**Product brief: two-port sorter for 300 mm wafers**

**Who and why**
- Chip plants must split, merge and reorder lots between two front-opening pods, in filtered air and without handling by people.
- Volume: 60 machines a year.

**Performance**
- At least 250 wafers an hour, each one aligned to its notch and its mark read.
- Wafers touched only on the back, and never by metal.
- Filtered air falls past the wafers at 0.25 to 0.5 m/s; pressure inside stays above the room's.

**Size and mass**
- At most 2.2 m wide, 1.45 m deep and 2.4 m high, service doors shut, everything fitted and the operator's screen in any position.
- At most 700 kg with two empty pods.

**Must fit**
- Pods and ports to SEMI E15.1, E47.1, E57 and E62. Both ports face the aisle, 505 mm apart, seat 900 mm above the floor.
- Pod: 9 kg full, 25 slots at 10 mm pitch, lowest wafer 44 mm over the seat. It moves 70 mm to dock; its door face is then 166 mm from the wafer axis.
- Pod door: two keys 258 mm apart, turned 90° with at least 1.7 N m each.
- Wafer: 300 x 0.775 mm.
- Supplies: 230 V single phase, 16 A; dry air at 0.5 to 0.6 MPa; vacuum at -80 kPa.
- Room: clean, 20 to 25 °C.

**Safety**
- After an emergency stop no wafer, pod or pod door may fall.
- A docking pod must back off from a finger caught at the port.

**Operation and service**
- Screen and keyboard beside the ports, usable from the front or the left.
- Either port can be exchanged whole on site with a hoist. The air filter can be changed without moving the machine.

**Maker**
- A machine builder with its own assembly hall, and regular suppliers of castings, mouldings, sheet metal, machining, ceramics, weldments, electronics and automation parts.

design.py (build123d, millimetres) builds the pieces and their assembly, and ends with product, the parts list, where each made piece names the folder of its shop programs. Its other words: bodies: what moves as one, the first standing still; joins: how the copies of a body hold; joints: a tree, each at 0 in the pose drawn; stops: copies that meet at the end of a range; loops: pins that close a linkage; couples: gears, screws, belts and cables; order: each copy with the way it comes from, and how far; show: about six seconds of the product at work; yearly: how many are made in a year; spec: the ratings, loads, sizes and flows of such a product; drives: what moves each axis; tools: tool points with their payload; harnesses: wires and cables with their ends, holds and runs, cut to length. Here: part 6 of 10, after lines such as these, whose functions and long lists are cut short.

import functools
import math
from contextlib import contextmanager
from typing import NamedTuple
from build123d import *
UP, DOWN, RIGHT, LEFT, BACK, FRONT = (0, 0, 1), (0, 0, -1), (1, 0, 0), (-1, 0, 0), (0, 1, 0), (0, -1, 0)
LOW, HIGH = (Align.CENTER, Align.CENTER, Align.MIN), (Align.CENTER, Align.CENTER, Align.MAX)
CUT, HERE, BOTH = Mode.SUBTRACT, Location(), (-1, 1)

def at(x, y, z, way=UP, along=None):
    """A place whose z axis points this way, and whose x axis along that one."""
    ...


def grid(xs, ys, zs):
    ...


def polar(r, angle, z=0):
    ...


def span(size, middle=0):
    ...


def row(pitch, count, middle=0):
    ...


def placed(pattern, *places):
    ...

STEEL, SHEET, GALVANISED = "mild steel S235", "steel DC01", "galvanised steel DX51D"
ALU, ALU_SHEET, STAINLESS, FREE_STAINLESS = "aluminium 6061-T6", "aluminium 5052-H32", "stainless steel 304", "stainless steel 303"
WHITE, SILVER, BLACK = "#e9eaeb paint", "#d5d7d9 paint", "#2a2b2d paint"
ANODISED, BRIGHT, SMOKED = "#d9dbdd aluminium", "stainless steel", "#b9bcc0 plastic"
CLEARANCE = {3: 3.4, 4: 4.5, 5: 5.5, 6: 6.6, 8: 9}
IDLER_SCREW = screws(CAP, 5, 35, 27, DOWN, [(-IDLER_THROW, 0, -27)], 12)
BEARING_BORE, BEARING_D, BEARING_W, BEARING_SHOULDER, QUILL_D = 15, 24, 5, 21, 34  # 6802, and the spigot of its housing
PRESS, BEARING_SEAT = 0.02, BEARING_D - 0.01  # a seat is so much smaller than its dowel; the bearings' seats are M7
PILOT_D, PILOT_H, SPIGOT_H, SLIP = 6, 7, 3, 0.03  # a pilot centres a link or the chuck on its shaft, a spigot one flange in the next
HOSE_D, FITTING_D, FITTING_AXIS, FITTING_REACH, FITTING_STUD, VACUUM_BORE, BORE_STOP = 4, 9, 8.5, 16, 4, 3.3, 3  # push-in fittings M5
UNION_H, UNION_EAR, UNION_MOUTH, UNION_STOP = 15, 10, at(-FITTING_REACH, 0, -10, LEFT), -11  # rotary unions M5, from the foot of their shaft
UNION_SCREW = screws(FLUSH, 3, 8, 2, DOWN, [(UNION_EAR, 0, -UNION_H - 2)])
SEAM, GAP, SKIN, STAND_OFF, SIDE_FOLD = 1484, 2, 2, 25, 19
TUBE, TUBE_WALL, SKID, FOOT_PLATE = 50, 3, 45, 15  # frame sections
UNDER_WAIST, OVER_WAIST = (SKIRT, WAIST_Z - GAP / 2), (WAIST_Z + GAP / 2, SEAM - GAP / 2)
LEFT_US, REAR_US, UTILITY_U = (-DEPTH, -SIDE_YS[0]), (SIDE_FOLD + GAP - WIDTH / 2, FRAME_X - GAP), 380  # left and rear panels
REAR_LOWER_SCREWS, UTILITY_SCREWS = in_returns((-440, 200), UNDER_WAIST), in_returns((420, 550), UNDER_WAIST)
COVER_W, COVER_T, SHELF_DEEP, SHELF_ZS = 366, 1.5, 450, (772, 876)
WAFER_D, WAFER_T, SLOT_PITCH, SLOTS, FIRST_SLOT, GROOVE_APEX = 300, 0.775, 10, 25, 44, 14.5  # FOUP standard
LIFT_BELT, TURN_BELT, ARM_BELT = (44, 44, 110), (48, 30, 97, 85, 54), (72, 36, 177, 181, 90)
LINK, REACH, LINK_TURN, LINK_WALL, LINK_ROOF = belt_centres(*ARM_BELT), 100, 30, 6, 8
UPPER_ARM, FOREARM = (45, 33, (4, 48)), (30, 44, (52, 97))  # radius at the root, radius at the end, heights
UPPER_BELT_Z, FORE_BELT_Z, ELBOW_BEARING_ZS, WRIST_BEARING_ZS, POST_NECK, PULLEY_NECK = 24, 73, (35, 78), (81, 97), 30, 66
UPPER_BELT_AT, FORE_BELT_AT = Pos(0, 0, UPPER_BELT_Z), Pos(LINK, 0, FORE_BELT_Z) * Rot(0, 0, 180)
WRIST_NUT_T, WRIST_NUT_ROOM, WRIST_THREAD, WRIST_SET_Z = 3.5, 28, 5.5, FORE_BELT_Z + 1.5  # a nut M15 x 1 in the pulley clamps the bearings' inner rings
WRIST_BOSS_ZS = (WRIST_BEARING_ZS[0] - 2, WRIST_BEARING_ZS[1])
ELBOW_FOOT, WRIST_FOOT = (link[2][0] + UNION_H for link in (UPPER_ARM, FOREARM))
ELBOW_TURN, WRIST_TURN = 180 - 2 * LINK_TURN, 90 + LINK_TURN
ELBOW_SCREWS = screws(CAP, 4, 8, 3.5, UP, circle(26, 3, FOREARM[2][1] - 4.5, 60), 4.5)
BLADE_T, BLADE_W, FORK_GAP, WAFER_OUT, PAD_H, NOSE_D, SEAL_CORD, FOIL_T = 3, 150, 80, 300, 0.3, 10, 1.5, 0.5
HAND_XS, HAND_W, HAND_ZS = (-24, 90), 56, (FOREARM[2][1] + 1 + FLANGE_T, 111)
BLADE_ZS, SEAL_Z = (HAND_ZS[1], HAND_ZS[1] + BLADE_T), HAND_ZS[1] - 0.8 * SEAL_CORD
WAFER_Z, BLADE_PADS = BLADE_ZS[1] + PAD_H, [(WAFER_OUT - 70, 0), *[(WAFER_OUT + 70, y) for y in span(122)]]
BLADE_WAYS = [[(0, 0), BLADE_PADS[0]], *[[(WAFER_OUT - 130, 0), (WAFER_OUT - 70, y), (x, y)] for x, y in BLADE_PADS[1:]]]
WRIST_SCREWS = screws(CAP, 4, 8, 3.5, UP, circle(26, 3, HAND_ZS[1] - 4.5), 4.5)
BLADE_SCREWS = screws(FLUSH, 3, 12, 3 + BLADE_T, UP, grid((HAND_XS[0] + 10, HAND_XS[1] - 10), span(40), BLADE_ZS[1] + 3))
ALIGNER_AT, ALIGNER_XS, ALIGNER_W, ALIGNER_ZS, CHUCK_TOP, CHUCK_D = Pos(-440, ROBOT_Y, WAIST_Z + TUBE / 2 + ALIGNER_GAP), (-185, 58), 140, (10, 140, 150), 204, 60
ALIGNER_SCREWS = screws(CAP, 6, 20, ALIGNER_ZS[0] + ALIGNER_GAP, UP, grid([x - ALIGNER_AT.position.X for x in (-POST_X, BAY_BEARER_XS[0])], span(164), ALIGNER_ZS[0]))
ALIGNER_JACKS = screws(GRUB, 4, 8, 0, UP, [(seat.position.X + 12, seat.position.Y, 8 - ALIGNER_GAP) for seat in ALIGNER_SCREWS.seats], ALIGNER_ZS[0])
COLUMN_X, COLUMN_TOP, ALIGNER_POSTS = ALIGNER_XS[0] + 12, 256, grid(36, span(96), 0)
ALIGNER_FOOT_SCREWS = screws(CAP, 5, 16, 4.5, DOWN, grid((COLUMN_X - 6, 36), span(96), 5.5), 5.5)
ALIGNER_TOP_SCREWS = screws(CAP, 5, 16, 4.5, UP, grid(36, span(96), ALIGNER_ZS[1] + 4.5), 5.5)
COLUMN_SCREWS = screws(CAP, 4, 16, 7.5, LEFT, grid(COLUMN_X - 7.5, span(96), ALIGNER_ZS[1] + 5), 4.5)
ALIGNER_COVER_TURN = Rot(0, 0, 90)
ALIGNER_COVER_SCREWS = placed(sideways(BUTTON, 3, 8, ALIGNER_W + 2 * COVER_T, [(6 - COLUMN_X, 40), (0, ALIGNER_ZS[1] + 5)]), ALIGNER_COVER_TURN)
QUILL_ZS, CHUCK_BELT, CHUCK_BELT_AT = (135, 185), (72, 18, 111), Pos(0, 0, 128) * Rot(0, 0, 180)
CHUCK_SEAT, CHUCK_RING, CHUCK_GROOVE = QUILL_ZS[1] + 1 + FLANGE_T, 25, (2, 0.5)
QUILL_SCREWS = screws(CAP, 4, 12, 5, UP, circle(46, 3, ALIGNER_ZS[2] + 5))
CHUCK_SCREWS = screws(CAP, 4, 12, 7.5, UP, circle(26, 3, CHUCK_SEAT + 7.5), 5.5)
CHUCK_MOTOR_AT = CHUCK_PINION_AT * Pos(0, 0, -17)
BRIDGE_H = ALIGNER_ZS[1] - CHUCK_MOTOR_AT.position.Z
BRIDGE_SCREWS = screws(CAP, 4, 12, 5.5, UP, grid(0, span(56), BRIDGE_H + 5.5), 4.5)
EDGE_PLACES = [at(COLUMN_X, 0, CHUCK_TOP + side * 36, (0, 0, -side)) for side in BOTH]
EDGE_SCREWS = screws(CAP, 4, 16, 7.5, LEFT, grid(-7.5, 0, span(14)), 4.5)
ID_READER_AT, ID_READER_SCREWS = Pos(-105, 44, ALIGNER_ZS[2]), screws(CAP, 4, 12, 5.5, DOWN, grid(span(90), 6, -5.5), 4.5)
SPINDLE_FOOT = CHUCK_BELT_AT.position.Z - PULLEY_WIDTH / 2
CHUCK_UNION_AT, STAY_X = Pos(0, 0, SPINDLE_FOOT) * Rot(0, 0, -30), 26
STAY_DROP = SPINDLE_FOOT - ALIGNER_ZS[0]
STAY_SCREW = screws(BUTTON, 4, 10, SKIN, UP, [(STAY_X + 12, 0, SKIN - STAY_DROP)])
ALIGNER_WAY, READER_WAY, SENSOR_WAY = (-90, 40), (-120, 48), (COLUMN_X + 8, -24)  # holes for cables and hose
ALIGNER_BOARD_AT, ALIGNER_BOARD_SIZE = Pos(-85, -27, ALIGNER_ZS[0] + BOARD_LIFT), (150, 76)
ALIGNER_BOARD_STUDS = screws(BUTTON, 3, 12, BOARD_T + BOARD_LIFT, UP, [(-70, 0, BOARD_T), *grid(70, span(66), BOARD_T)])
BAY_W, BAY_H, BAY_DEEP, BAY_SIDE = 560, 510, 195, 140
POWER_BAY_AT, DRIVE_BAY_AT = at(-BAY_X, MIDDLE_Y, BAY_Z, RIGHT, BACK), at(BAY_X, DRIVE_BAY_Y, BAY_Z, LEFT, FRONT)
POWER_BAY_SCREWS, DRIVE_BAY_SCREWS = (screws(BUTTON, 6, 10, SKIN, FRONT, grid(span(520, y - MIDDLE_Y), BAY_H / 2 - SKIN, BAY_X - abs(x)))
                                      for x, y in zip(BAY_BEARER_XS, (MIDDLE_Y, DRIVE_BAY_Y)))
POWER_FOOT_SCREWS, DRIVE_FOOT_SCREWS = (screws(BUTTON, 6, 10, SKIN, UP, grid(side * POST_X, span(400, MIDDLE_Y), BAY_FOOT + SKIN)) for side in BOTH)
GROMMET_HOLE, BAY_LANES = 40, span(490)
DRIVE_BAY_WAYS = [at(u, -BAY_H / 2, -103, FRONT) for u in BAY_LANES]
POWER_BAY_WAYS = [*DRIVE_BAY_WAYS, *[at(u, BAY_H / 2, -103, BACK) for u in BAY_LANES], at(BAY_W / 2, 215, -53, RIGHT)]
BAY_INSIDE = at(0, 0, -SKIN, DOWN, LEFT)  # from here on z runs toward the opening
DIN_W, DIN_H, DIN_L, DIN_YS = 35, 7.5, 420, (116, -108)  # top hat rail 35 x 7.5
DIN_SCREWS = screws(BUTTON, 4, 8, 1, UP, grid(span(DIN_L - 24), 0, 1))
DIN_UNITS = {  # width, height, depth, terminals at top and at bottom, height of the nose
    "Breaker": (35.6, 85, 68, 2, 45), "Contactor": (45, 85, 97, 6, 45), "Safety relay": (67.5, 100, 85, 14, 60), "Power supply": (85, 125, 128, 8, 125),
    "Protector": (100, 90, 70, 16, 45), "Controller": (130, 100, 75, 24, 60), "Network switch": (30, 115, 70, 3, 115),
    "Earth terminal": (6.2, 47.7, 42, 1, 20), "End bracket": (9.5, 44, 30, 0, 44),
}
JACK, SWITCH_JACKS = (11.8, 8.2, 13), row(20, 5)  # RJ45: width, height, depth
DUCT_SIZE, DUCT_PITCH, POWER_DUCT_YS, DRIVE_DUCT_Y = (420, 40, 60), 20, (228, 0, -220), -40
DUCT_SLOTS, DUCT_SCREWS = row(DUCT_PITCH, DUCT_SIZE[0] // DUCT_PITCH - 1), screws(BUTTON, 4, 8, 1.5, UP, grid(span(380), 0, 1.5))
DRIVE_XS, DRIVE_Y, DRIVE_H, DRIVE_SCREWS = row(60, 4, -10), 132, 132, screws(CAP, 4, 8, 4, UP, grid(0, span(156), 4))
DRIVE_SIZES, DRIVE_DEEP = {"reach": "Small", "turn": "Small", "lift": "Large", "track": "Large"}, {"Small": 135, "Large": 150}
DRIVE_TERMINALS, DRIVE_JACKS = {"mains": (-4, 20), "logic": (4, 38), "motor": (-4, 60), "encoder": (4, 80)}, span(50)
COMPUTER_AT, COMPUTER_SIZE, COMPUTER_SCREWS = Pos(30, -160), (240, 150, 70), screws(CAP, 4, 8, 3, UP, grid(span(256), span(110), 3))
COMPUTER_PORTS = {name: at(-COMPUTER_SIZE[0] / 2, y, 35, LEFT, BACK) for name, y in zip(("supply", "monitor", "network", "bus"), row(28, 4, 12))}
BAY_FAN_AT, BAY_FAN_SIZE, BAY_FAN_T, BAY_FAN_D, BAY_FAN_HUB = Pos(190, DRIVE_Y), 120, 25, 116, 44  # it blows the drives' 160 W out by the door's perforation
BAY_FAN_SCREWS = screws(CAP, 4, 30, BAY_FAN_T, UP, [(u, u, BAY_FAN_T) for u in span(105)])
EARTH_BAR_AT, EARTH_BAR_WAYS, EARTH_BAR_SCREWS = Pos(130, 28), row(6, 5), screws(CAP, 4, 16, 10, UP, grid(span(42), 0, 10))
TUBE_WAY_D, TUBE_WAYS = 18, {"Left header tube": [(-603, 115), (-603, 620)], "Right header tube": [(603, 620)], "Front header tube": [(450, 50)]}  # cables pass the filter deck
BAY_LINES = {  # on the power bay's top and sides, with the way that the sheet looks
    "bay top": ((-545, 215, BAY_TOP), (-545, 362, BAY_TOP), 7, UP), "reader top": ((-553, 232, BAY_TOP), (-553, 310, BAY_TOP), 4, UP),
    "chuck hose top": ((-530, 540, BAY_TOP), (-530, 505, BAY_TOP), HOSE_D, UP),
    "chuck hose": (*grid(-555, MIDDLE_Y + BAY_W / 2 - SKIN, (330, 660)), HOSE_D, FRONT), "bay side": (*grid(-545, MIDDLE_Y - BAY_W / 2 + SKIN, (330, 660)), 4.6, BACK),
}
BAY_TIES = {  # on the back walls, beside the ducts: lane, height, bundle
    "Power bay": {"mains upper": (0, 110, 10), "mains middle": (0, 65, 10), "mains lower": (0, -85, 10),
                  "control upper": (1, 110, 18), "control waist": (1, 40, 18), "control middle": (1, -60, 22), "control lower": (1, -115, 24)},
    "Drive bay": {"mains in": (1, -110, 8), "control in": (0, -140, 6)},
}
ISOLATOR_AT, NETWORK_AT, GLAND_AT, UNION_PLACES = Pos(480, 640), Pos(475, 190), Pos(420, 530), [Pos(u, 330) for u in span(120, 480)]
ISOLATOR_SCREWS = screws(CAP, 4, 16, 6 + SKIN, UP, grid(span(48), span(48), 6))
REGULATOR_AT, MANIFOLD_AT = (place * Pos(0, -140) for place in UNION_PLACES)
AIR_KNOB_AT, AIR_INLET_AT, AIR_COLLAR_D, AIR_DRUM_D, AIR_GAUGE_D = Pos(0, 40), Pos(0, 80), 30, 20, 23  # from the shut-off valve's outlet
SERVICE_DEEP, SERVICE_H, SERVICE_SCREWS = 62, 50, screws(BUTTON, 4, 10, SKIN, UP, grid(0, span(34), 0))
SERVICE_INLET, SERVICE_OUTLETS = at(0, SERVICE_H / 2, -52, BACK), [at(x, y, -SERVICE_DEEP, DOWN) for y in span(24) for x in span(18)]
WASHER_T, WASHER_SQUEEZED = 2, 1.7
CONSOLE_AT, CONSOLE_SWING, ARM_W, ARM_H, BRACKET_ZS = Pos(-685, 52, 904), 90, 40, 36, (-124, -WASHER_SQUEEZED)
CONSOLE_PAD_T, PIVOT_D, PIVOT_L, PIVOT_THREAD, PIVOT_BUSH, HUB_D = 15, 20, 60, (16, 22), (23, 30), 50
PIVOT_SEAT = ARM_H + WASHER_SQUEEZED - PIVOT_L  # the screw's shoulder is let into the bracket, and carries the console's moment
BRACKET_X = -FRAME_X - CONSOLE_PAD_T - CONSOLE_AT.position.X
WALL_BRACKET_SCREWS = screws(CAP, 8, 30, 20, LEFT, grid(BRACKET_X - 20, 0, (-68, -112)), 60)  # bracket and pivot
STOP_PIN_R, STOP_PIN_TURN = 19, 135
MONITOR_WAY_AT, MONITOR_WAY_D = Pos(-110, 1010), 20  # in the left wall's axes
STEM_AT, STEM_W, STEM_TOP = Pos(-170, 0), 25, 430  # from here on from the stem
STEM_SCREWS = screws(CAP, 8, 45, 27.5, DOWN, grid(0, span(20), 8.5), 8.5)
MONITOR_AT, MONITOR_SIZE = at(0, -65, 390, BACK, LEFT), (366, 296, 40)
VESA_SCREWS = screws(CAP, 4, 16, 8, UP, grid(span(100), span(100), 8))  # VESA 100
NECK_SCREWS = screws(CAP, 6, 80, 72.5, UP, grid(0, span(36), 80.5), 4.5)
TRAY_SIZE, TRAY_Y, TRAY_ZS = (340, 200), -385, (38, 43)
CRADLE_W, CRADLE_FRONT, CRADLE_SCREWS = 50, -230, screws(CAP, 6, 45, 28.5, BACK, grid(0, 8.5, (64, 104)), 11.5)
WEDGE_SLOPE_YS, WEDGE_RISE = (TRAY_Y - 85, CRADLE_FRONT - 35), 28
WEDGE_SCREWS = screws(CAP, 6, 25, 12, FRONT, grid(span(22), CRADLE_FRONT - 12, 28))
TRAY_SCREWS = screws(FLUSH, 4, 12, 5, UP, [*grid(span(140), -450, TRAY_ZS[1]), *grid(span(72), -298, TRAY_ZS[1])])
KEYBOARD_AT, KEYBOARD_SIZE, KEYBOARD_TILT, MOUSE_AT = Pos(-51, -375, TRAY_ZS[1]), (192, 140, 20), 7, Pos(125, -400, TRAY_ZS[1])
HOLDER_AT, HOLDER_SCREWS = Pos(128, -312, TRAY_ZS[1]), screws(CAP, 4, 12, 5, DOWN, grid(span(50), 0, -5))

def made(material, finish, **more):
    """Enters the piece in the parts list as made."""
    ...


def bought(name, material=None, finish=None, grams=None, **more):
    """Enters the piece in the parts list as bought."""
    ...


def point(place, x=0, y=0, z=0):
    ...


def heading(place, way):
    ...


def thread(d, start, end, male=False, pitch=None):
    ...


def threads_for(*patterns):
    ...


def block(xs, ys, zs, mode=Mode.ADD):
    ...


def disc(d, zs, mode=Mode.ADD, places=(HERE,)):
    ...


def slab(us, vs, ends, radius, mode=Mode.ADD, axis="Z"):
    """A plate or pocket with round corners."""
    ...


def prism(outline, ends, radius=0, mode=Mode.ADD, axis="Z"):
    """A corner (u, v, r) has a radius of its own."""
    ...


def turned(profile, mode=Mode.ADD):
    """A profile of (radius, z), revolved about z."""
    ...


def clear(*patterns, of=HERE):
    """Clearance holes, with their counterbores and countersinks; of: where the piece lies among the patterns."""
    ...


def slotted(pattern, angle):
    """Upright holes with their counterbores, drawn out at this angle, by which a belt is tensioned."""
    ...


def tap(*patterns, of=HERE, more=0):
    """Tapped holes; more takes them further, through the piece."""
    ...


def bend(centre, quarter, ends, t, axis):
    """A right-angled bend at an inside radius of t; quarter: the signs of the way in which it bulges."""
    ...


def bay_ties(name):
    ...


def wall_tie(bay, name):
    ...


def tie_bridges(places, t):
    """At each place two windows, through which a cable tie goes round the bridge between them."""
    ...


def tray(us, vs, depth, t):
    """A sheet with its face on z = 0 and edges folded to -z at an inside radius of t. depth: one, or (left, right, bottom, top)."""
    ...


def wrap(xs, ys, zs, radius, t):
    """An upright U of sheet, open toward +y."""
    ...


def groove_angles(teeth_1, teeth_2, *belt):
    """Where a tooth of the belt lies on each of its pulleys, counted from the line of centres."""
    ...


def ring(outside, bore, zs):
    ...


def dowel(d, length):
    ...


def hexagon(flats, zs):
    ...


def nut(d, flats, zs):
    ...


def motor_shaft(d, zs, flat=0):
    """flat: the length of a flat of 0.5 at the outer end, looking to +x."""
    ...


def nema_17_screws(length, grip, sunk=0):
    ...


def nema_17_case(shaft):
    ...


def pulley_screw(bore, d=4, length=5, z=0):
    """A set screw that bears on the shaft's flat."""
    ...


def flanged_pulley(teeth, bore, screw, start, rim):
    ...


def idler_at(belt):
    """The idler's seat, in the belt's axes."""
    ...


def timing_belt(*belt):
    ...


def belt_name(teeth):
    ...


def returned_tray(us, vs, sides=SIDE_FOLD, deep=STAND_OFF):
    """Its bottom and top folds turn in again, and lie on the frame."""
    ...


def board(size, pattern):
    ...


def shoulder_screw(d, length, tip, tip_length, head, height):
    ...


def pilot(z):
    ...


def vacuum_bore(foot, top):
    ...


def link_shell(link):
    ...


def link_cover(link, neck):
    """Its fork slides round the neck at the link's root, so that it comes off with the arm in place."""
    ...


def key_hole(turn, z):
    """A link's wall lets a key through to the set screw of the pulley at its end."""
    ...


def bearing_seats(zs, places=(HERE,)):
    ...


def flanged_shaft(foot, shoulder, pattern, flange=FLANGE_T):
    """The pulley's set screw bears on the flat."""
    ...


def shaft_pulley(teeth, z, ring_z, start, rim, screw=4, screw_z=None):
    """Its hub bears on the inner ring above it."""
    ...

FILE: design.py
@made(ALU, ANODISED)
def make_forearm():
    with BuildPart() as part:
        link_shell(FOREARM)
        disc(36, WRIST_BOSS_ZS, places=[(LINK, 0)])
        disc(BEARING_SHOULDER, WRIST_BOSS_ZS, CUT, [(LINK, 0)])
        disc(BEARING_SEAT, WRIST_BEARING_ZS, CUT, [(LINK, 0)])  # one seat for both bearings
        key_hole(WRIST_TURN, WRIST_SET_Z)
        clear(ELBOW_SCREWS)
        tap(placed(IDLER_SCREW, FORE_BELT_AT * idler_at(ARM_BELT)))
    return part.part


@made(ALU_SHEET, ANODISED)
def make_forearm_cover():
    return link_cover(FOREARM, POST_NECK)


@made(FREE_STAINLESS, BRIGHT)
def make_wrist_spacer():
    """It lies between the outer rings of the wrist's bearings."""
    return ring(BEARING_D - 0.1, BEARING_SHOULDER, (WRIST_BEARING_ZS[0] + BEARING_W, WRIST_BEARING_ZS[1] - BEARING_W))


@made(FREE_STAINLESS, BRIGHT)
def make_wrist_sleeve():
    """It lies between the inner rings, and is lapped to one length with the spacer."""
    return ring(17.5, BEARING_BORE + 0.25, (WRIST_BEARING_ZS[0] + BEARING_W, WRIST_BEARING_ZS[1] - BEARING_W))


WRIST_BEARING = "sealed angular contact ball bearing 71802, 15 x 24 x 5, 25 degrees, paired back to back for 50 N of preload"


@bought(WRIST_BEARING, "bearing steel", "ground steel", 5)
def make_wrist_bearing_outer_ring():
    return ring(BEARING_D, 18, (0, BEARING_W))


@bought(WRIST_BEARING, "bearing steel", "ground steel", 3)
def make_wrist_bearing_inner_ring():
    return ring(17.9, BEARING_BORE, (0, BEARING_W))


@bought("thin nut M15 x 1 with locking patch", "stainless steel", BRIGHT, 4, threads=thread(BEARING_BORE, (0, 0, 0), (0, 0, WRIST_NUT_T), pitch=1))
def make_wrist_nut():
    return nut(BEARING_BORE, 19, (0, WRIST_NUT_T))


@made(FREE_STAINLESS, BRIGHT, threads=thread(BEARING_BORE, (0, 0, WRIST_FOOT), (0, 0, WRIST_FOOT + WRIST_THREAD), True, 1))
def make_wrist_shaft():
    with BuildPart() as part:
        flanged_shaft(WRIST_FOOT, WRIST_BEARING_ZS[1], WRIST_SCREWS)
        disc(NOSE_D - 0.03, (HAND_ZS[0], SEAL_Z))
        vacuum_bore(WRIST_FOOT, SEAL_Z)
    return part.part


@bought("O-ring 7 x 1.5, FKM", "rubber FKM", "black rubber", 0.1)
def make_blade_seal():
    with BuildPart() as part:
        Torus((NOSE_D - SEAL_CORD) / 2, SEAL_CORD / 2, align=LOW)
    return part.part


@made(ALU, ANODISED)
def make_wrist_pulley():
    start = 180 + groove_angles(*ARM_BELT)[0] - WRIST_TURN
    with BuildPart() as part:
        add(shaft_pulley(ARM_BELT[0], FORE_BELT_Z, WRIST_BEARING_ZS[0], start, -1, screw_z=WRIST_SET_Z))
        disc(WRIST_NUT_ROOM, (WRIST_FOOT, WRIST_FOOT + WRIST_NUT_T), CUT)
    return part.part


@made(ALU, ANODISED)
def make_wrist_block():
    with BuildPart() as part:
        slab(HAND_XS, span(HAND_W), HAND_ZS, 6)
        disc(NOSE_D, HAND_ZS, CUT)
        clear(WRIST_SCREWS)
        tap(BLADE_SCREWS, more=1)
    return part.part


def blade_ways(width):
    """A band along the vacuum's ways from the wrist to the three pads."""
    with BuildSketch(Plane.XY.offset(BLADE_ZS[0]), mode=Mode.PRIVATE) as sketch:
        for way in BLADE_WAYS:
            for a, b in zip(way, way[1:]):
                SlotCenterPoint(((a[0] + b[0]) / 2, (a[1] + b[1]) / 2), b, width)
    return sketch.sketch


@made("ceramic Al2O3", "#ece6d6 plastic")
def make_blade():
    tip, fork = WAFER_OUT + 90, WAFER_OUT - 90
    with BuildPart() as part:
        half = [(HAND_XS[0], HAND_W / 2), (fork - 70, HAND_W / 2), (fork, BLADE_W / 2), (tip, BLADE_W / 2), (tip, FORK_GAP / 2 + 10), (WAFER_OUT, FORK_GAP / 2),
                (WAFER_OUT - 50, FORK_GAP / 2, FORK_GAP / 2 - 5)]
        prism([(x, -y, *r) for x, y, *r in half] + half[::-1], BLADE_ZS, 6)
        disc(14, (BLADE_ZS[1], WAFER_Z), places=BLADE_PADS)
        disc(10, (BLADE_ZS[1], WAFER_Z), CUT, BLADE_PADS)
        disc(2, BLADE_ZS, CUT, BLADE_PADS)
        extrude(blade_ways(12.2), FOIL_T, mode=CUT)
        extrude(blade_ways(3), FOIL_T + 1, mode=CUT)
        disc(CLEARANCE[3], BLADE_ZS, CUT, [point(seat) for seat in BLADE_SCREWS.seats])
    return part.part


@made("nickel alloy Kovar", BRIGHT)
def make_blade_foil():
    """It shuts the blade's channels, and expands as the ceramic does."""
    with BuildPart() as part:
        extrude(blade_ways(12), FOIL_T)
        disc(VACUUM_BORE, (BLADE_ZS[0], BLADE_ZS[0] + FOIL_T), CUT)
    return part.part


@made(STAINLESS, BRIGHT)
def make_blade_clamp():
    with BuildPart() as part:
        slab(HAND_XS, span(HAND_W), (BLADE_ZS[1], BLADE_ZS[1] + 3), 6)
        clear(BLADE_SCREWS)
    return part.part


# ======== Aligner

@made(ALU, ANODISED)
def make_aligner_base():
    with BuildPart() as part:
        slab((ALIGNER_XS[0], ALIGNER_XS[1] + 2), span(ALIGNER_W + 42), (0, ALIGNER_ZS[0]), 6)
        disc(30, (0, ALIGNER_ZS[0]), CUT, [ALIGNER_WAY])
        tap(placed(ALIGNER_BOARD_STUDS, ALIGNER_BOARD_AT), placed(STAY_SCREW, CHUCK_UNION_AT), more=5)
        tap(ALIGNER_JACKS)
        clear(ALIGNER_SCREWS, ALIGNER_FOOT_SCREWS)
    return part.part


@made(ALU, ANODISED)
def make_aligner_column():
    half = [(ALIGNER_W / 2, ALIGNER_ZS[0]), (ALIGNER_W / 2, ALIGNER_ZS[2]), (20, ALIGNER_ZS[2] + 30, 10), (20, COLUMN_TOP)]
    with BuildPart() as part:
        prism(half + [(-y, *rest) for y, *rest in reversed(half)], (ALIGNER_XS[0], COLUMN_X), axis="X")
        clear(COLUMN_SCREWS, placed(EDGE_SCREWS, *EDGE_PLACES))
        tap(ALIGNER_FOOT_SCREWS, ALIGNER_COVER_SCREWS)
    return part.part


@made(ALU, ANODISED)
def make_aligner_post():
    with BuildPart() as part:
        disc(16, ALIGNER_ZS[:2])
        tap(ALIGNER_FOOT_SCREWS, ALIGNER_TOP_SCREWS, of=Pos(*ALIGNER_POSTS[0]))
    return part.part


@made(ALU, ANODISED)
def make_aligner_top():
    with BuildPart() as part:
        block((COLUMN_X, ALIGNER_XS[1]), span(ALIGNER_W), ALIGNER_ZS[1:])
        fillet(part.edges().filter_by(Axis.Z).group_by(Axis.X)[-1], 20)
        disc(QUILL_D, ALIGNER_ZS[1:], CUT)
        disc(22, ALIGNER_ZS[1:], CUT, [READER_WAY])
        disc(9, ALIGNER_ZS[1:], CUT, [SENSOR_WAY])
        clear(ALIGNER_TOP_SCREWS, placed(ID_READER_SCREWS, ID_READER_AT))
        slotted(placed(BRIDGE_SCREWS, CHUCK_MOTOR_AT), 0)
        tap(COLUMN_SCREWS, ALIGNER_COVER_SCREWS)
        tap(QUILL_SCREWS, more=2)
    return part.part


@made(ALU_SHEET, WHITE)
def make_aligner_cover():
    with BuildPart() as part:
        wrap(span(ALIGNER_W + 2 * COVER_T), (-ALIGNER_XS[1] - COVER_T - 0.2, -ALIGNER_XS[0]), (ALIGNER_ZS[0] + 0.5, ALIGNER_ZS[2]), 20, COVER_T)
        clear(ALIGNER_COVER_SCREWS, of=ALIGNER_COVER_TURN)
    return part.part


@made(ALU, ANODISED)
def make_chuck_quill():
    with BuildPart() as part:
        disc(QUILL_D - 0.04, QUILL_ZS)
        disc(56, (ALIGNER_ZS[2], ALIGNER_ZS[2] + 5))
        bearing_seats(QUILL_ZS)
        clear(QUILL_SCREWS)
    return part.part


@made(FREE_STAINLESS, BRIGHT)
def make_chuck_spindle():
    with BuildPart() as part:
        flanged_shaft(SPINDLE_FOOT, QUILL_ZS[1], CHUCK_SCREWS)
        pilot(CHUCK_SEAT)
        vacuum_bore(SPINDLE_FOOT, CHUCK_TOP)
    return part.part


@made(STAINLESS, BRIGHT)
def make_union_stay():
    """A strip bent to a Z, which keeps the chuck's union from turning."""
    top, width = -UNION_H, span(14)
    with BuildPart() as part:
        block((UNION_EAR - 7, STAY_X - SKIN), width, (top - SKIN, top))
        bend((STAY_X - SKIN, top - 2 * SKIN), (1, 1), width, SKIN, "Y")
        block((STAY_X, STAY_X + SKIN), width, (2 * SKIN - STAY_DROP, top - 2 * SKIN))
        bend((STAY_X + 2 * SKIN, 2 * SKIN - STAY_DROP), (-1, -1), width, SKIN, "Y")
        block((STAY_X + 2 * SKIN, STAY_X + 19), width, (-STAY_DROP, SKIN - STAY_DROP))
        clear(UNION_SCREW, STAY_SCREW)
    return part.part


@made("FR4", "green plastic")
def make_aligner_board():
    return board(ALIGNER_BOARD_SIZE, ALIGNER_BOARD_STUDS)


@made("PEEK", "#3a3835 plastic")
def make_chuck():
    """A lapped top with vacuum grooves. It holds the wafer's middle only, so that the fork passes it and the edge is free for the sensor."""
    (inner, outer), floor = span(CHUCK_GROOVE[0], CHUCK_RING), CHUCK_TOP - CHUCK_GROOVE[1]
    with BuildPart() as part:
        turned([(PILOT_D / 2, CHUCK_SEAT), (19, CHUCK_SEAT), (CHUCK_D / 2, CHUCK_TOP - 5), (CHUCK_D / 2, CHUCK_TOP), (PILOT_D / 2, CHUCK_TOP)])
        turned([(inner, floor), (outer, floor), (outer, CHUCK_TOP), (inner, CHUCK_TOP)], CUT)
        with Locations((0, 0, CHUCK_TOP)), PolarLocations(CHUCK_RING / 2, 3, 60):
            Box(CHUCK_RING, *CHUCK_GROOVE, align=HIGH, mode=CUT)
        clear(CHUCK_SCREWS)
    return part.part


@made(ALU, ANODISED)
def make_chuck_pulley():
    return shaft_pulley(CHUCK_BELT[0], CHUCK_BELT_AT.position.Z, QUILL_ZS[0], 180 + groove_angles(*CHUCK_BELT)[0], 1)


@made(ALU, ANODISED)
def make_chuck_pinion():
    return flanged_pulley(CHUCK_BELT[1], 5, pulley_screw(5, 3, 4), groove_angles(*CHUCK_BELT)[1], -1)


@bought(belt_name(CHUCK_BELT[2]), "rubber", "black rubber", 8, flexible=True)
def make_chuck_belt():
    return timing_belt(*CHUCK_BELT)


CHUCK_MOTOR = "stepper motor, size 17, 40 long, with socket, 1.7 A, 0.42 N m"


@bought(CHUCK_MOTOR, "steel", "black paint", 271, threads=threads_for(nema_17_screws(4, 0)))
def make_chuck_motor():
    return nema_17_case(5)


@bought(CHUCK_MOTOR, "steel", "ground steel", 9)
def make_chuck_motor_shaft():
    return motor_shaft(5, (-33.9, 24), 15)


@made(ALU, ANODISED)
def make_chuck_motor_bridge():
    with BuildPart() as part:
        block(span(44), span(66), (0, BRIDGE_H))
        block(span(44), span(46), (6, BRIDGE_H), CUT)
        disc(22.1, (0, 6), CUT)
        clear(nema_17_screws(10, 6))
        tap(BRIDGE_SCREWS)
    return part.part


@bought("laser line sensor head, 28 mm field, sender or receiver, class 1, 24 V", "aluminium", "black paint", 70, threads=threads_for(EDGE_SCREWS))
def make_edge_sensor():
    with BuildPart() as part:
        slab((0, 46), span(22), span(30), 2)
        slab(span(30, -WAFER_D / 2 - COLUMN_X), span(6), (14.5, 15), 1, CUT)
        tap(EDGE_SCREWS)
    return part.part


@bought("wafer mark reader, camera with lighting, powered over Ethernet, 6 W", "aluminium", "black paint", 330, threads=threads_for(ID_READER_SCREWS))
def make_mark_reader():
    with BuildPart() as part:
        slab(span(120), span(48), (0, 35), 4)
        slab(span(36, -33), span(24), (34.5, 35), 2, CUT)
        tap(ID_READER_SCREWS)
    return part.part


# ======== Bays

def bay(name, hangers, ways, *patterns):
    tray(span(BAY_W), span(BAY_H), (BAY_SIDE, BAY_SIDE, BAY_DEEP, BAY_DEEP), SKIN)
    disc(GROMMET_HOLE, (-SKIN, 0), CUT, ways)
    tie_bridges([wall_tie(name, tie) for tie in BAY_TIES[name]], SKIN)
    clear(hangers)
    tap(*[placed(pattern, BAY_INSIDE) for pattern in patterns])


def grommet(hole, bore, t=SKIN):
    r, lip = hole / 2, hole / 2 + 2
    with BuildPart() as part:
        turned([(bore / 2 + 1, 2), (r, 2), (lip, 1), (lip, 0), (r, 0), (r, -t), (lip, -t), (lip, -t - 1), (r, -t - 2),
                (bore / 2 + 1, -t - 2), (bore / 2, -t - 1), (bore / 2, 1)])
    return part.part


@bought("open grommet for a hole of 40 in 2 mm sheet, bore 34", "rubber EPDM", "black rubber", 3)
def make_bay_grommet():
    return grommet(GROMMET_HOLE, 34)


@bought("sleeve grommet for holes of 18 through a hollow section of 50, bore 14", "rubber EPDM", "black rubber", 7)
def make_tube_grommet():
    return grommet(TUBE_WAY_D, 14, TUBE)


@bought("open grommet for a hole of 20 in 2 mm sheet, bore 15", "rubber EPDM", "black rubber", 1.3)
def make_monitor_grommet():
    return grommet(MONITOR_WAY_D, 15)


def jacks(*places):
    """RJ45 sockets, each with the comb that bears its contacts."""
    width, height, depth = JACK
    with Locations(*places):
        Box(*JACK, align=HIGH, mode=CUT)
        with Locations((0, height / 2 - 1, -1)):
            Box(width - 3.6, 2, depth - 1, align=HIGH)


@made(GALVANISED, "zinc steel")
def make_power_bay():
    with BuildPart() as part:
        bay("Power bay", POWER_BAY_SCREWS, POWER_BAY_WAYS, placed(DIN_SCREWS, *[Pos(0, y) for y in DIN_YS]), placed(DUCT_SCREWS, *[Pos(0, y) for y in POWER_DUCT_YS]))
        clear(POWER_FOOT_SCREWS, of=POWER_BAY_AT)
        tie_bridges([POWER_BAY_AT.inverse() * place for name in BAY_LINES for place in bay_ties(name)], SKIN)
    return part.part

@made(GALVANISED, "zinc steel")
def make_drive_bay():
    with BuildPart() as part:
        bay("Drive bay", DRIVE_BAY_SCREWS, DRIVE_BAY_WAYS, placed(DRIVE_SCREWS, *[Pos(x, DRIVE_Y) for x in DRIVE_XS]), placed(DUCT_SCREWS, Pos(0, DRIVE_DUCT_Y)),
            placed(COMPUTER_SCREWS, COMPUTER_AT), placed(BAY_FAN_SCREWS, BAY_FAN_AT), placed(EARTH_BAR_SCREWS, EARTH_BAR_AT))
        clear(DRIVE_FOOT_SCREWS, of=DRIVE_BAY_AT)
        x, y, _ = point(BAY_INSIDE * BAY_FAN_AT)
        with BuildSketch():  # the fan's inlet
            for v in row(11, 10):
                with Locations((x, y + v)):
                    SlotOverall(round(math.sqrt(BAY_FAN_D ** 2 - 4 * v ** 2)), 8)
        extrude(amount=-SKIN, mode=CUT)
    return part.part


@bought("earth bar 10 x 10 x 52, brass, five screw terminals 6 mm2", "brass", "brass", 36)
def make_earth_bar():
    with BuildPart() as part:
        block(span(52), span(10), (0, 10))
        disc(3.5, (-8, 0), CUT, [at(x, -5, 4, FRONT) for x in EARTH_BAR_WAYS])
        disc(5, (10, 12), places=grid(EARTH_BAR_WAYS, 0, 0))
        clear(EARTH_BAR_SCREWS)
    return part.part


@bought(f"top hat rail 35 x 7.5, {DIN_L} long", "galvanised steel", "zinc steel", 165)
def make_din_rail():
    half = [(13.5, 0), (13.5, DIN_H - 1), (DIN_W / 2, DIN_H - 1), (DIN_W / 2, DIN_H), (12.5, DIN_H), (12.5, 1)]
    with BuildPart() as part:
        prism(half + [(-y, z) for y, z in reversed(half)], span(DIN_L), axis="X")
        clear(DIN_SCREWS)
    return part.part


def din_shoulder(name):
    _, h, d, _, nose = DIN_UNITS[name]
    return DIN_H + (0.75 * d if nose < h else d)


def din_unit(name, jack_ys=()):
    """Its foot hooks behind the rail's edges."""
    (w, h, d, ways, nose), shoulder = DIN_UNITS[name], din_shoulder(name)
    with BuildPart() as part:
        block(span(w), span(h), (DIN_H, shoulder))
        if nose < h:
            block(span(w), span(nose), (shoulder, DIN_H + d))
        for side in BOTH:
            edge = DIN_W / 2
            hook = [(edge, DIN_H), (edge, DIN_H - 1), (edge - 0.6, DIN_H - 1), (edge, 2), (edge + 1.2, 2), (edge + 1.2, DIN_H)]
            prism([(side * y, z) for y, z in hook], span(w), axis="X")
        if ways:
            xs = row(w / ways, ways)
            disc(3.5, (shoulder - 6, shoulder), CUT, grid(xs, span(h - 16), 0))
            disc(3.5, (-7, 0), CUT, [at(x, side * h / 2, shoulder - 13, (0, side, 0)) for x in xs for side in BOTH])
        if jack_ys:
            jacks(*grid(0, jack_ys, DIN_H + d))
    return part.part


@bought("circuit breaker 2-pole C10 230 V", "PA6", "light grey plastic", 135)
def make_breaker():
    return din_unit("Breaker")


@bought("contactor 3-pole 12 A with mirror contact, coil 24 V 5 W", "PA6", "dark grey plastic", 254)
def make_contactor():
    return din_unit("Contactor")


@bought("safety controller 24 V, three two-channel inputs, two outputs, three safety contacts 6 A", "PA6", "yellow plastic", 330)
def make_safety_relay():
    return din_unit("Safety relay")


@bought("rail power supply 24 V 20 A 480 W", "aluminium", "aluminium", 1039)
def make_power_supply():
    return din_unit("Power supply")


@bought("rail controller with Ethernet, three powered RS-485 lines, inputs and outputs, 24 V 12 W", "ABS", "#5d6672 plastic", 520)
def make_controller():
    return din_unit("Controller", [0])


@bought("rail network switch, 5 ports, one with power over Ethernet, 24 V 10 W", "ABS", "#3b4a66 plastic", 175)
def make_network_switch():
    return din_unit("Network switch", SWITCH_JACKS)


@bought("rail circuit protector 24 V, 8 channels of 1 to 4 A, electronic", "PA6", "grey plastic", 260)
def make_protector():
    return din_unit("Protector")


@bought("rail earth terminal 4 mm2", "PA6", "#9cc43a plastic", 14)
def make_earth_terminal():
    return din_unit("Earth terminal")


@bought("rail end bracket 9.5", "PA6", "grey plastic", 7)
def make_end_bracket():
    return din_unit("End bracket")


DUCT = "slotted wiring duct 40 x 60 with lid"


BAY_FAN = "brushless motor with axial impeller and finger guard, 120 x 120 x 25, 24 V 2.6 W, 2200 rpm, 120 m3/h"


def fan_frame(size, bore, hub, pattern):
    guard = (BAY_FAN_T - 2, BAY_FAN_T)
    with BuildPart() as part:
        slab(span(size), span(size), (0, BAY_FAN_T), 7)
        disc(bore, (0, BAY_FAN_T), CUT)
        for d in range(bore - 14, hub + 10, -14):
            disc(d, guard)
            disc(d - 3, guard, CUT)
        block(span(size), span(4), guard)
        block(span(4), span(size), guard)
        disc(hub, guard)
        disc(hub - 6, (5.1, BAY_FAN_T))  # stator
        clear(pattern)
    return part.part


def fan_rotor(bore, hub, chord):
    zs = (2, BAY_FAN_T - 2.1)
    with BuildPart() as part:
        with PolarLocations(0.32 * bore, 7), Locations((0, 0, 12)):
            Box(0.35 * bore, chord, 1.2, rotation=(40, 0, 0))
        disc(bore - 3, zs, Mode.INTERSECT)
        disc(hub, zs)
        disc(hub - 5.9, (5, zs[1]), CUT)
    return part.part


@bought(BAY_FAN, "PBT", "black plastic", 120)
def make_bay_fan():
    return fan_frame(BAY_FAN_SIZE, BAY_FAN_D, BAY_FAN_HUB, BAY_FAN_SCREWS)


@bought(BAY_FAN, "PBT", "black plastic", 55)
def make_bay_fan_rotor():
    return fan_rotor(BAY_FAN_D, BAY_FAN_HUB, 26)


@bought(DUCT, "PVC", "grey plastic", 140)
def make_duct():
    length, w, h = DUCT_SIZE
    with BuildPart() as part:
        block(span(length), span(w), (0, h))
        block(span(length), span(w - 3), (1.5, h), CUT)
        with Locations(*grid(DUCT_SLOTS, 0, 10)):
            Box(DUCT_PITCH / 2, w, h, align=LOW, mode=CUT)
        clear(DUCT_SCREWS)
    return part.part


@bought(DUCT, "PVC", "grey plastic", 50)
def make_duct_lid():
    length, w, h = DUCT_SIZE
    with BuildPart() as part:
        block(span(length), span(w + 3), (h - 6, h + 1.5))
        block(span(length), span(w), (h - 6, h), CUT)
    return part.part


def servo_drive(size):
    deep = DRIVE_DEEP[size]
    with BuildPart() as part:
        block(span(40), span(DRIVE_H + 36), (0, 4))
        block(span(40), span(DRIVE_H), (4, deep))
        for x, z in DRIVE_TERMINALS.values():
            block(span(30, x), (-DRIVE_H / 2 - 8, 0), span(12, z))
        with Locations(*grid(20, 10, row(8, 6, 32))):
            Box(24, DRIVE_H, 5, mode=CUT)  # heat sink
        jacks(*grid(0, DRIVE_JACKS, deep))
        clear(DRIVE_SCREWS)
    return part.part


@bought("servo drive 0.4 kW, 230 V, 2.8 A, 40 x 168 x 150", "ABS", "dark grey plastic", 1000)
def make_large_drive():
    return servo_drive("Large")


@bought("servo drive 0.1 kW, 230 V, 0.9 A, 40 x 168 x 135", "ABS", "dark grey plastic", 800)
def make_small_drive():
    return servo_drive("Small")


@bought("fanless industrial computer 240 x 150 x 70, 24 V 45 W", "aluminium", "#4a4d52 paint", 2400)
def make_computer():
    w, h, d = COMPUTER_SIZE
    with BuildPart() as part:
        block(span(w + 32), span(h - 16), (0, 3))
        block(span(w), span(h), (0, d))
        with Locations(*grid(row(12, w // 12 - 1), 0, d)):
            Box(8, h, 12, align=HIGH, mode=CUT)
        jacks(COMPUTER_PORTS["network"], COMPUTER_PORTS["bus"])
        clear(COMPUTER_SCREWS)
    return part.part


# ======== Utility panel

@made(SHEET, WHITE)
def make_utility_panel():
    with BuildPart() as part:
        returned_tray((UTILITY_U, REAR_US[1]), UNDER_WAIST)
        for d, places in ((12, [ISOLATOR_AT]), (22.3, [NETWORK_AT]), (25.2, [GLAND_AT]), (16.2, [UNION_PLACES[0] * AIR_INLET_AT, UNION_PLACES[1]]),
                          (AIR_COLLAR_D + 0.5, [UNION_PLACES[0] * AIR_KNOB_AT]), (AIR_GAUGE_D + 0.5, [REGULATOR_AT])):
            disc(d, (-SKIN, 0), CUT, places)
        clear(UTILITY_SCREWS, placed(ISOLATOR_SCREWS, ISOLATOR_AT), placed(SERVICE_SCREWS, REGULATOR_AT, MANIFOLD_AT))
    return part.part


ISOLATOR = "main switch 32 A, 2 positions 0-1, 3-pole, plate 64 x 64, lockable"


@bought(ISOLATOR, "PA6", "yellow plastic", 25)
def make_isolator_plate():
    with BuildPart() as part:
        slab(span(64), span(64), (0, 6), 4)
        disc(8.1, (0, 6), CUT)
        clear(ISOLATOR_SCREWS)
    return part.part


@bought(ISOLATOR, "PA6", "red plastic", 20)
def make_isolator_knob():
    with BuildPart() as part:
        disc(8, (-20, 6.1))
        disc(38, (6.1, 14))
        slab(span(11), span(44), (14, 32), 4)
    return part.part


@bought(ISOLATOR, "PA6", "black plastic", 170, threads=threads_for(ISOLATOR_SCREWS))
def make_isolator_body():
    with BuildPart() as part:
        slab(span(58), span(58), (-SKIN - 48, -SKIN), 3)
        disc(8.1, (-20.1, 0), CUT)
        tap(ISOLATOR_SCREWS)
    return part.part


def bulkhead(d, flats, zs, bore):
    """It passes the panel, with its hexagon outside."""
    with BuildPart() as part:
        disc(d, zs)
        hexagon(flats, (0, 6))
        disc(bore, zs, CUT)
    return part.part


def bulkhead_thread(d, pitch, length=0):
    """That of the body, of this length, or else that of its nut."""
    return thread(d, (0, 0, 0 if length else -SKIN), (0, 0, -length or -SKIN - 5), bool(length), pitch)


GLAND, UNION, SOCKET = "nylon gland M25 x 1.5 with lock nut, for a cable of 12", "push-in bulkhead union for 8 mm hose, M16 x 1", "RJ45 panel coupler, M22 x 1.5"


@bought(GLAND, "PA6", "light grey plastic", 20, threads=bulkhead_thread(25, 1.5, 10))
def make_mains_gland():
    return bulkhead(25, 30, (-10, 30), 12)


@bought(GLAND, "PA6", "light grey plastic", 3, threads=bulkhead_thread(25, 1.5))
def make_gland_nut():
    return nut(25, 32, (-SKIN - 5, -SKIN))


@bought(UNION, "brass", "nickel", 32, threads=bulkhead_thread(16, 1, 22))
def make_hose_union():
    return bulkhead(16, 19, (-22, 14), 8)


@bought("bulkhead nut M16 x 1", "brass", "nickel", 5, threads=bulkhead_thread(16, 1))
def make_union_nut():
    return nut(16, 19, (-SKIN - 5, -SKIN))


@bought(SOCKET, "PA6", "black plastic", 16, threads=bulkhead_thread(22, 1.5, 30))
def make_network_socket():
    with BuildPart() as part:
        disc(22, (-30, 0))
        disc(29, (0, 5))
        jacks(Pos(0, 0, 5), at(0, 0, -30, DOWN))
    return part.part


@bought(SOCKET, "PA6", "black plastic", 2, threads=bulkhead_thread(22, 1.5))
def make_socket_nut():
    return nut(22, 27, (-SKIN - 5, -SKIN))


def service_block(width, outlets):
    """Push-in ports: one of 8 on top, and these on its back."""
    slab(span(width), span(SERVICE_H), (-SERVICE_DEEP, -SKIN), 3)
    disc(8, (-16, 0), CUT, [SERVICE_INLET])
    for d, place in zip(outlets, SERVICE_OUTLETS):
        disc(d + 0.1, (-12, 0), CUT, [place])
    block(span(22), span(28), (11 - SERVICE_DEEP, 15 - SERVICE_DEEP), CUT)  # gallery
    tap(SERVICE_SCREWS)


@bought("relieving air regulator with filter, backflow valve, gauge and pressure switch, 0.05 to 0.85 MPa, inlet 8, two outlets 6", "aluminium", "#c9ccd0 plastic", 260, threads=threads_for(SERVICE_SCREWS))
def make_air_regulator():
    with BuildPart() as part:
        service_block(40, (6, 6))
        disc(28, (0, 30), places=[at(0, -SERVICE_H / 2, -45, FRONT)])  # locked cap
        disc(AIR_GAUGE_D, (-SKIN, 8))  # the gauge looks through the panel
        disc(AIR_GAUGE_D - 3, (7, 8), CUT)
    return part.part


AIR_VALVE = "lockable 3/2 shut-off and exhaust valve with silencer, panel mounting, push-in 8"


@bought(AIR_VALVE, "aluminium", "#c9ccd0 plastic", 210, threads=thread(16, point(AIR_INLET_AT), point(AIR_INLET_AT, z=14), True, 1))
def make_air_valve():
    """Shut, it vents all behind it, and a padlock goes through collar and knob."""
    with BuildPart() as part:
        slab(span(36), (-15, AIR_INLET_AT.position.Y + 15), (-22, -SKIN), 3)
        disc(16, (-SKIN, 14), places=[AIR_INLET_AT])
        disc(AIR_COLLAR_D, (-SKIN, 18), places=[AIR_KNOB_AT])
        disc(12, (-42, -22), places=[AIR_KNOB_AT])  # silencer
        disc(AIR_DRUM_D + 0.1, (-10.1, 18), CUT, [AIR_KNOB_AT])
        disc(7, span(AIR_COLLAR_D), CUT, [AIR_KNOB_AT * at(0, 0, 11, RIGHT)])
        disc(8, (-2, 14), CUT, [AIR_INLET_AT])
        disc(8, (-22, -6), CUT)
    return part.part


@bought(AIR_VALVE, "PA6", "red plastic", 12)
def make_air_valve_knob():
    with BuildPart() as part:
        disc(AIR_DRUM_D, (-10, 18.2), places=[AIR_KNOB_AT])
        slab(span(8), span(AIR_COLLAR_D - 2, AIR_KNOB_AT.position.Y), (18.2, 31), 3)
        disc(7, span(AIR_COLLAR_D), CUT, [AIR_KNOB_AT * at(0, 0, 11, BACK)])
    return part.part


@bought("vacuum manifold, inlet 8, two outlets 6, two 3/2 valves with switches and outlets 4, 24 V 1 W each", "aluminium", "#c9ccd0 plastic", 380, threads=threads_for(SERVICE_SCREWS))
def make_vacuum_manifold():
    with BuildPart() as part:
        service_block(56, (6, 6, HOSE_D, HOSE_D))
    return part.part


# ======== Console

@made(STEEL, SILVER)
def make_console_pad():
    with BuildPart() as part:
        block((BRACKET_X, BRACKET_X + CONSOLE_PAD_T), span(ARM_W - 4), BRACKET_ZS)
        tap(WALL_BRACKET_SCREWS, more=3)
    return part.part


@made(ALU, BLACK)
def make_wall_bracket():
    with BuildPart() as part:
        disc(HUB_D, BRACKET_ZS)
        block((0, BRACKET_X), span(HUB_D), BRACKET_ZS)
        prism([(-HUB_D / 2, -50), (-HUB_D / 2, BRACKET_ZS[0]), (BRACKET_X - 30, BRACKET_ZS[0])], span(HUB_D), mode=CUT, axis="Y")
        disc(PIVOT_D, (PIVOT_SEAT, BRACKET_ZS[1]), CUT)
        disc(PIVOT_THREAD[0], (PIVOT_SEAT - PIVOT_THREAD[1] - 4, PIVOT_SEAT), CUT)  # M16
        disc(5 - PRESS, (BRACKET_ZS[1] - 12, BRACKET_ZS[1]), CUT, [polar(STOP_PIN_R, STOP_PIN_TURN)])
        clear(WALL_BRACKET_SCREWS)
    return part.part


@bought("ISO2338 5x20")
def make_stop_pin():
    return dowel(5, 20)


@bought("friction washer 20.2 x 32 x 2, polyurethane rubber", "polyurethane rubber", "black rubber", 1.2)
def make_friction_washer():
    return ring(32, PIVOT_D + 0.2, span(WASHER_T))


@bought("shoulder screw 20 x 60, M16, ISO 7379, 12.9", "alloy steel 12.9", "blackened steel", 255, threads=thread(PIVOT_THREAD[0], (0, 0, 0), (0, 0, -PIVOT_THREAD[1]), True))
def make_pivot_screw():
    return shoulder_screw(PIVOT_D, PIVOT_L, *PIVOT_THREAD, 30, 14)


@bought("wrapped plain bush 20 x 23 x 30, steel lined with PTFE, ISO 3547", "steel", "zinc steel", 22)
def make_pivot_bush():
    return ring(PIVOT_BUSH[0] + 2 * PRESS, PIVOT_D + SLIP, span(PIVOT_BUSH[1], ARM_H / 2))


@made(ALU, BLACK)
def make_console_arm():
    with BuildPart() as part:
        disc(HUB_D, (0, ARM_H))
        prism([(0, -HUB_D / 2), (0, HUB_D / 2), *[(STEM_AT.position.X - STEM_W / 2, y) for y in span(-ARM_W)]], (0, ARM_H))
        disc(PIVOT_BUSH[0], (0, ARM_H), CUT)
        with BuildSketch():
            SlotArc(Edge.make_circle(STOP_PIN_R, start_angle=STOP_PIN_TURN, end_angle=STOP_PIN_TURN + CONSOLE_SWING), 5.06)
        extrude(amount=7, mode=CUT)
        clear(placed(STEM_SCREWS, STEM_AT))
    return part.part


@made(ALU, BLACK)
def make_console_stem():
    with BuildPart() as part:
        slab(span(STEM_W), span(ARM_W), (ARM_H, STEM_TOP), 2)
        clear(placed(NECK_SCREWS, MONITOR_AT), CRADLE_SCREWS)
        tap(STEM_SCREWS)
    return part.part


@made(ALU, BLACK)
def make_monitor_neck():
    with BuildPart() as part:
        slab(span(STEM_W), span(60), (8, -MONITOR_AT.position.Y - ARM_W / 2), 3)
        clear(NECK_SCREWS)
    return part.part


@made(ALU, BLACK)
def make_monitor_plate():
    with BuildPart() as part:
        slab(span(116), span(116), (0, 8), 8)
        clear(VESA_SCREWS)
        tap(NECK_SCREWS)
    return part.part


@bought("monitor 17 inch, VESA 100, picture and 18 W by USB-C, with the receiver of keyboard and mouse", "ABS", "#2a2b2d plastic", 3100, threads=threads_for(VESA_SCREWS))
def make_monitor():
    w, h, d = MONITOR_SIZE
    with BuildPart() as part:
        slab(span(w), span(h), (-d, -18), 4)
        slab(span(w - 90), span(h - 70), (-18, 0), 14)
        block(span(w - 20), span(h - 20), (-d, 2.5 - d), CUT)  # screen
        tap(VESA_SCREWS)
    return part.part


@made(ALU, BLACK)
def make_tray_cradle():
    back = -ARM_W / 2
    with BuildPart() as part:
        prism([(back, 118), (-50, 118), (-165, 68, 12), (CRADLE_FRONT, 40), (CRADLE_FRONT, 2), (-165, 2), (-115, 40, 12), (back, 40)], span(CRADLE_W), 3, axis="X")
        tap(CRADLE_SCREWS, WEDGE_SCREWS)
    return part.part


@made(ALU, BLACK)
def make_tray_wedge():
    (tip, heel), top = WEDGE_SLOPE_YS, TRAY_ZS[0]
    with BuildPart() as part:
        prism([(-CRADLE_W / 2, CRADLE_FRONT), (-85, tip), (85, tip), (CRADLE_W / 2, CRADLE_FRONT)], (2, top))
        prism([(heel, 2), (tip, 2 + WEDGE_RISE), (tip, 2)], span(170), mode=CUT, axis="X")
        prism([(-20, CRADLE_FRONT - 12), (-62, tip + 14), (62, tip + 14), (20, CRADLE_FRONT - 12)], (2, top), 4, CUT)
        clear(WEDGE_SCREWS)
        tap(TRAY_SCREWS)
    return part.part


@made(ALU_SHEET, BLACK)
def make_keyboard_tray():
    with BuildPart() as part:
        slab(span(TRAY_SIZE[0]), span(TRAY_SIZE[1], TRAY_Y), TRAY_ZS, 8)
        clear(TRAY_SCREWS, placed(HOLDER_SCREWS, HOLDER_AT))
    return part.part


@made("acetal (POM)", "#2a2b2d plastic")
def make_mouse_holder():
    with BuildPart() as part:
        prism([(-25, 0), (25, 0), (25, 55), (5, 55), (-25, 30)], span(76), 5, axis="X")
        slab(span(66), span(42), (10, 55), 6, CUT)
        tap(HOLDER_SCREWS)
    return part.part


@bought("compact keyboard 192 x 140, sealed, cordless", "ABS", "#2a2b2d plastic", 320)
def make_keyboard():
    w, d, h = KEYBOARD_SIZE
    deck = Plane(Pos(0, 0, h) * Rot(KEYBOARD_TILT, 0, 0))
    with BuildPart() as part:
        slab(span(w), span(d), (0, 2 * h), 4)
        split(bisect_by=deck, keep=Keep.BOTTOM)
        with BuildSketch(deck):
            with GridLocations(14, 21, 13, 6):
                Rectangle(11, 17)
        extrude(amount=5)
    return part.part


@bought("optical mouse, cordless", "ABS", "#46484b plastic", 90)
def make_mouse():
    with BuildPart() as part:
        for z, w, length, y in ((0, 28, 48, 0), (12, 30, 50, 0), (28, 23, 37, -4), (38, 8, 14, -10)):
            with BuildSketch(Plane((0, y, z))):
                Ellipse(w, length)
        loft()
    return part.part


# ======== Putting it together: each copy's place, body and step

PLACES, BODIES, STEPS = {}, {"frame": []}, [[]]
ENDS, HOLDS = {}, {}  # of the harnesses outside the ports
JOINS, JOINTS, STOPS, LOOPS, COUPLES, DRIVES, TOOLS, MATES, HARNESSES = ([] for _ in range(9))


def copy_of(piece, place, body="frame"):
    PLACES.setdefault(piece, []).append(place)
    name = f"{piece}-{len(PLACES[piece])}"
    BODIES.setdefault(body, []).append(name)
    return name


def step(names, place, way, travel=60):
    """way, in the axes of place: where they come from, a list of moves outward, or None for the first piece."""
    how = {} if way is None else {"path": [heading(place, move) for move in way]} if isinstance(way, list) else {"from": heading(place, way), "travel": travel}
    STEPS[-1].append({"put": names, **how})


def put(piece, place, way=UP, body="frame", **joins):
    name = copy_of(piece, place, body)
    step([name], place, way)
    for kind, others in joins.items():
        JOINS.extend([name, other, kind] for other in ([others] if isinstance(others, str) else others))
    return name


def put_unit(place, way, *parts):
    """The parts of a bought unit, each (piece, body), in one step."""
    names = [copy_of(piece, place, body) for piece, body in parts]
    step(names, place, way)
    return names
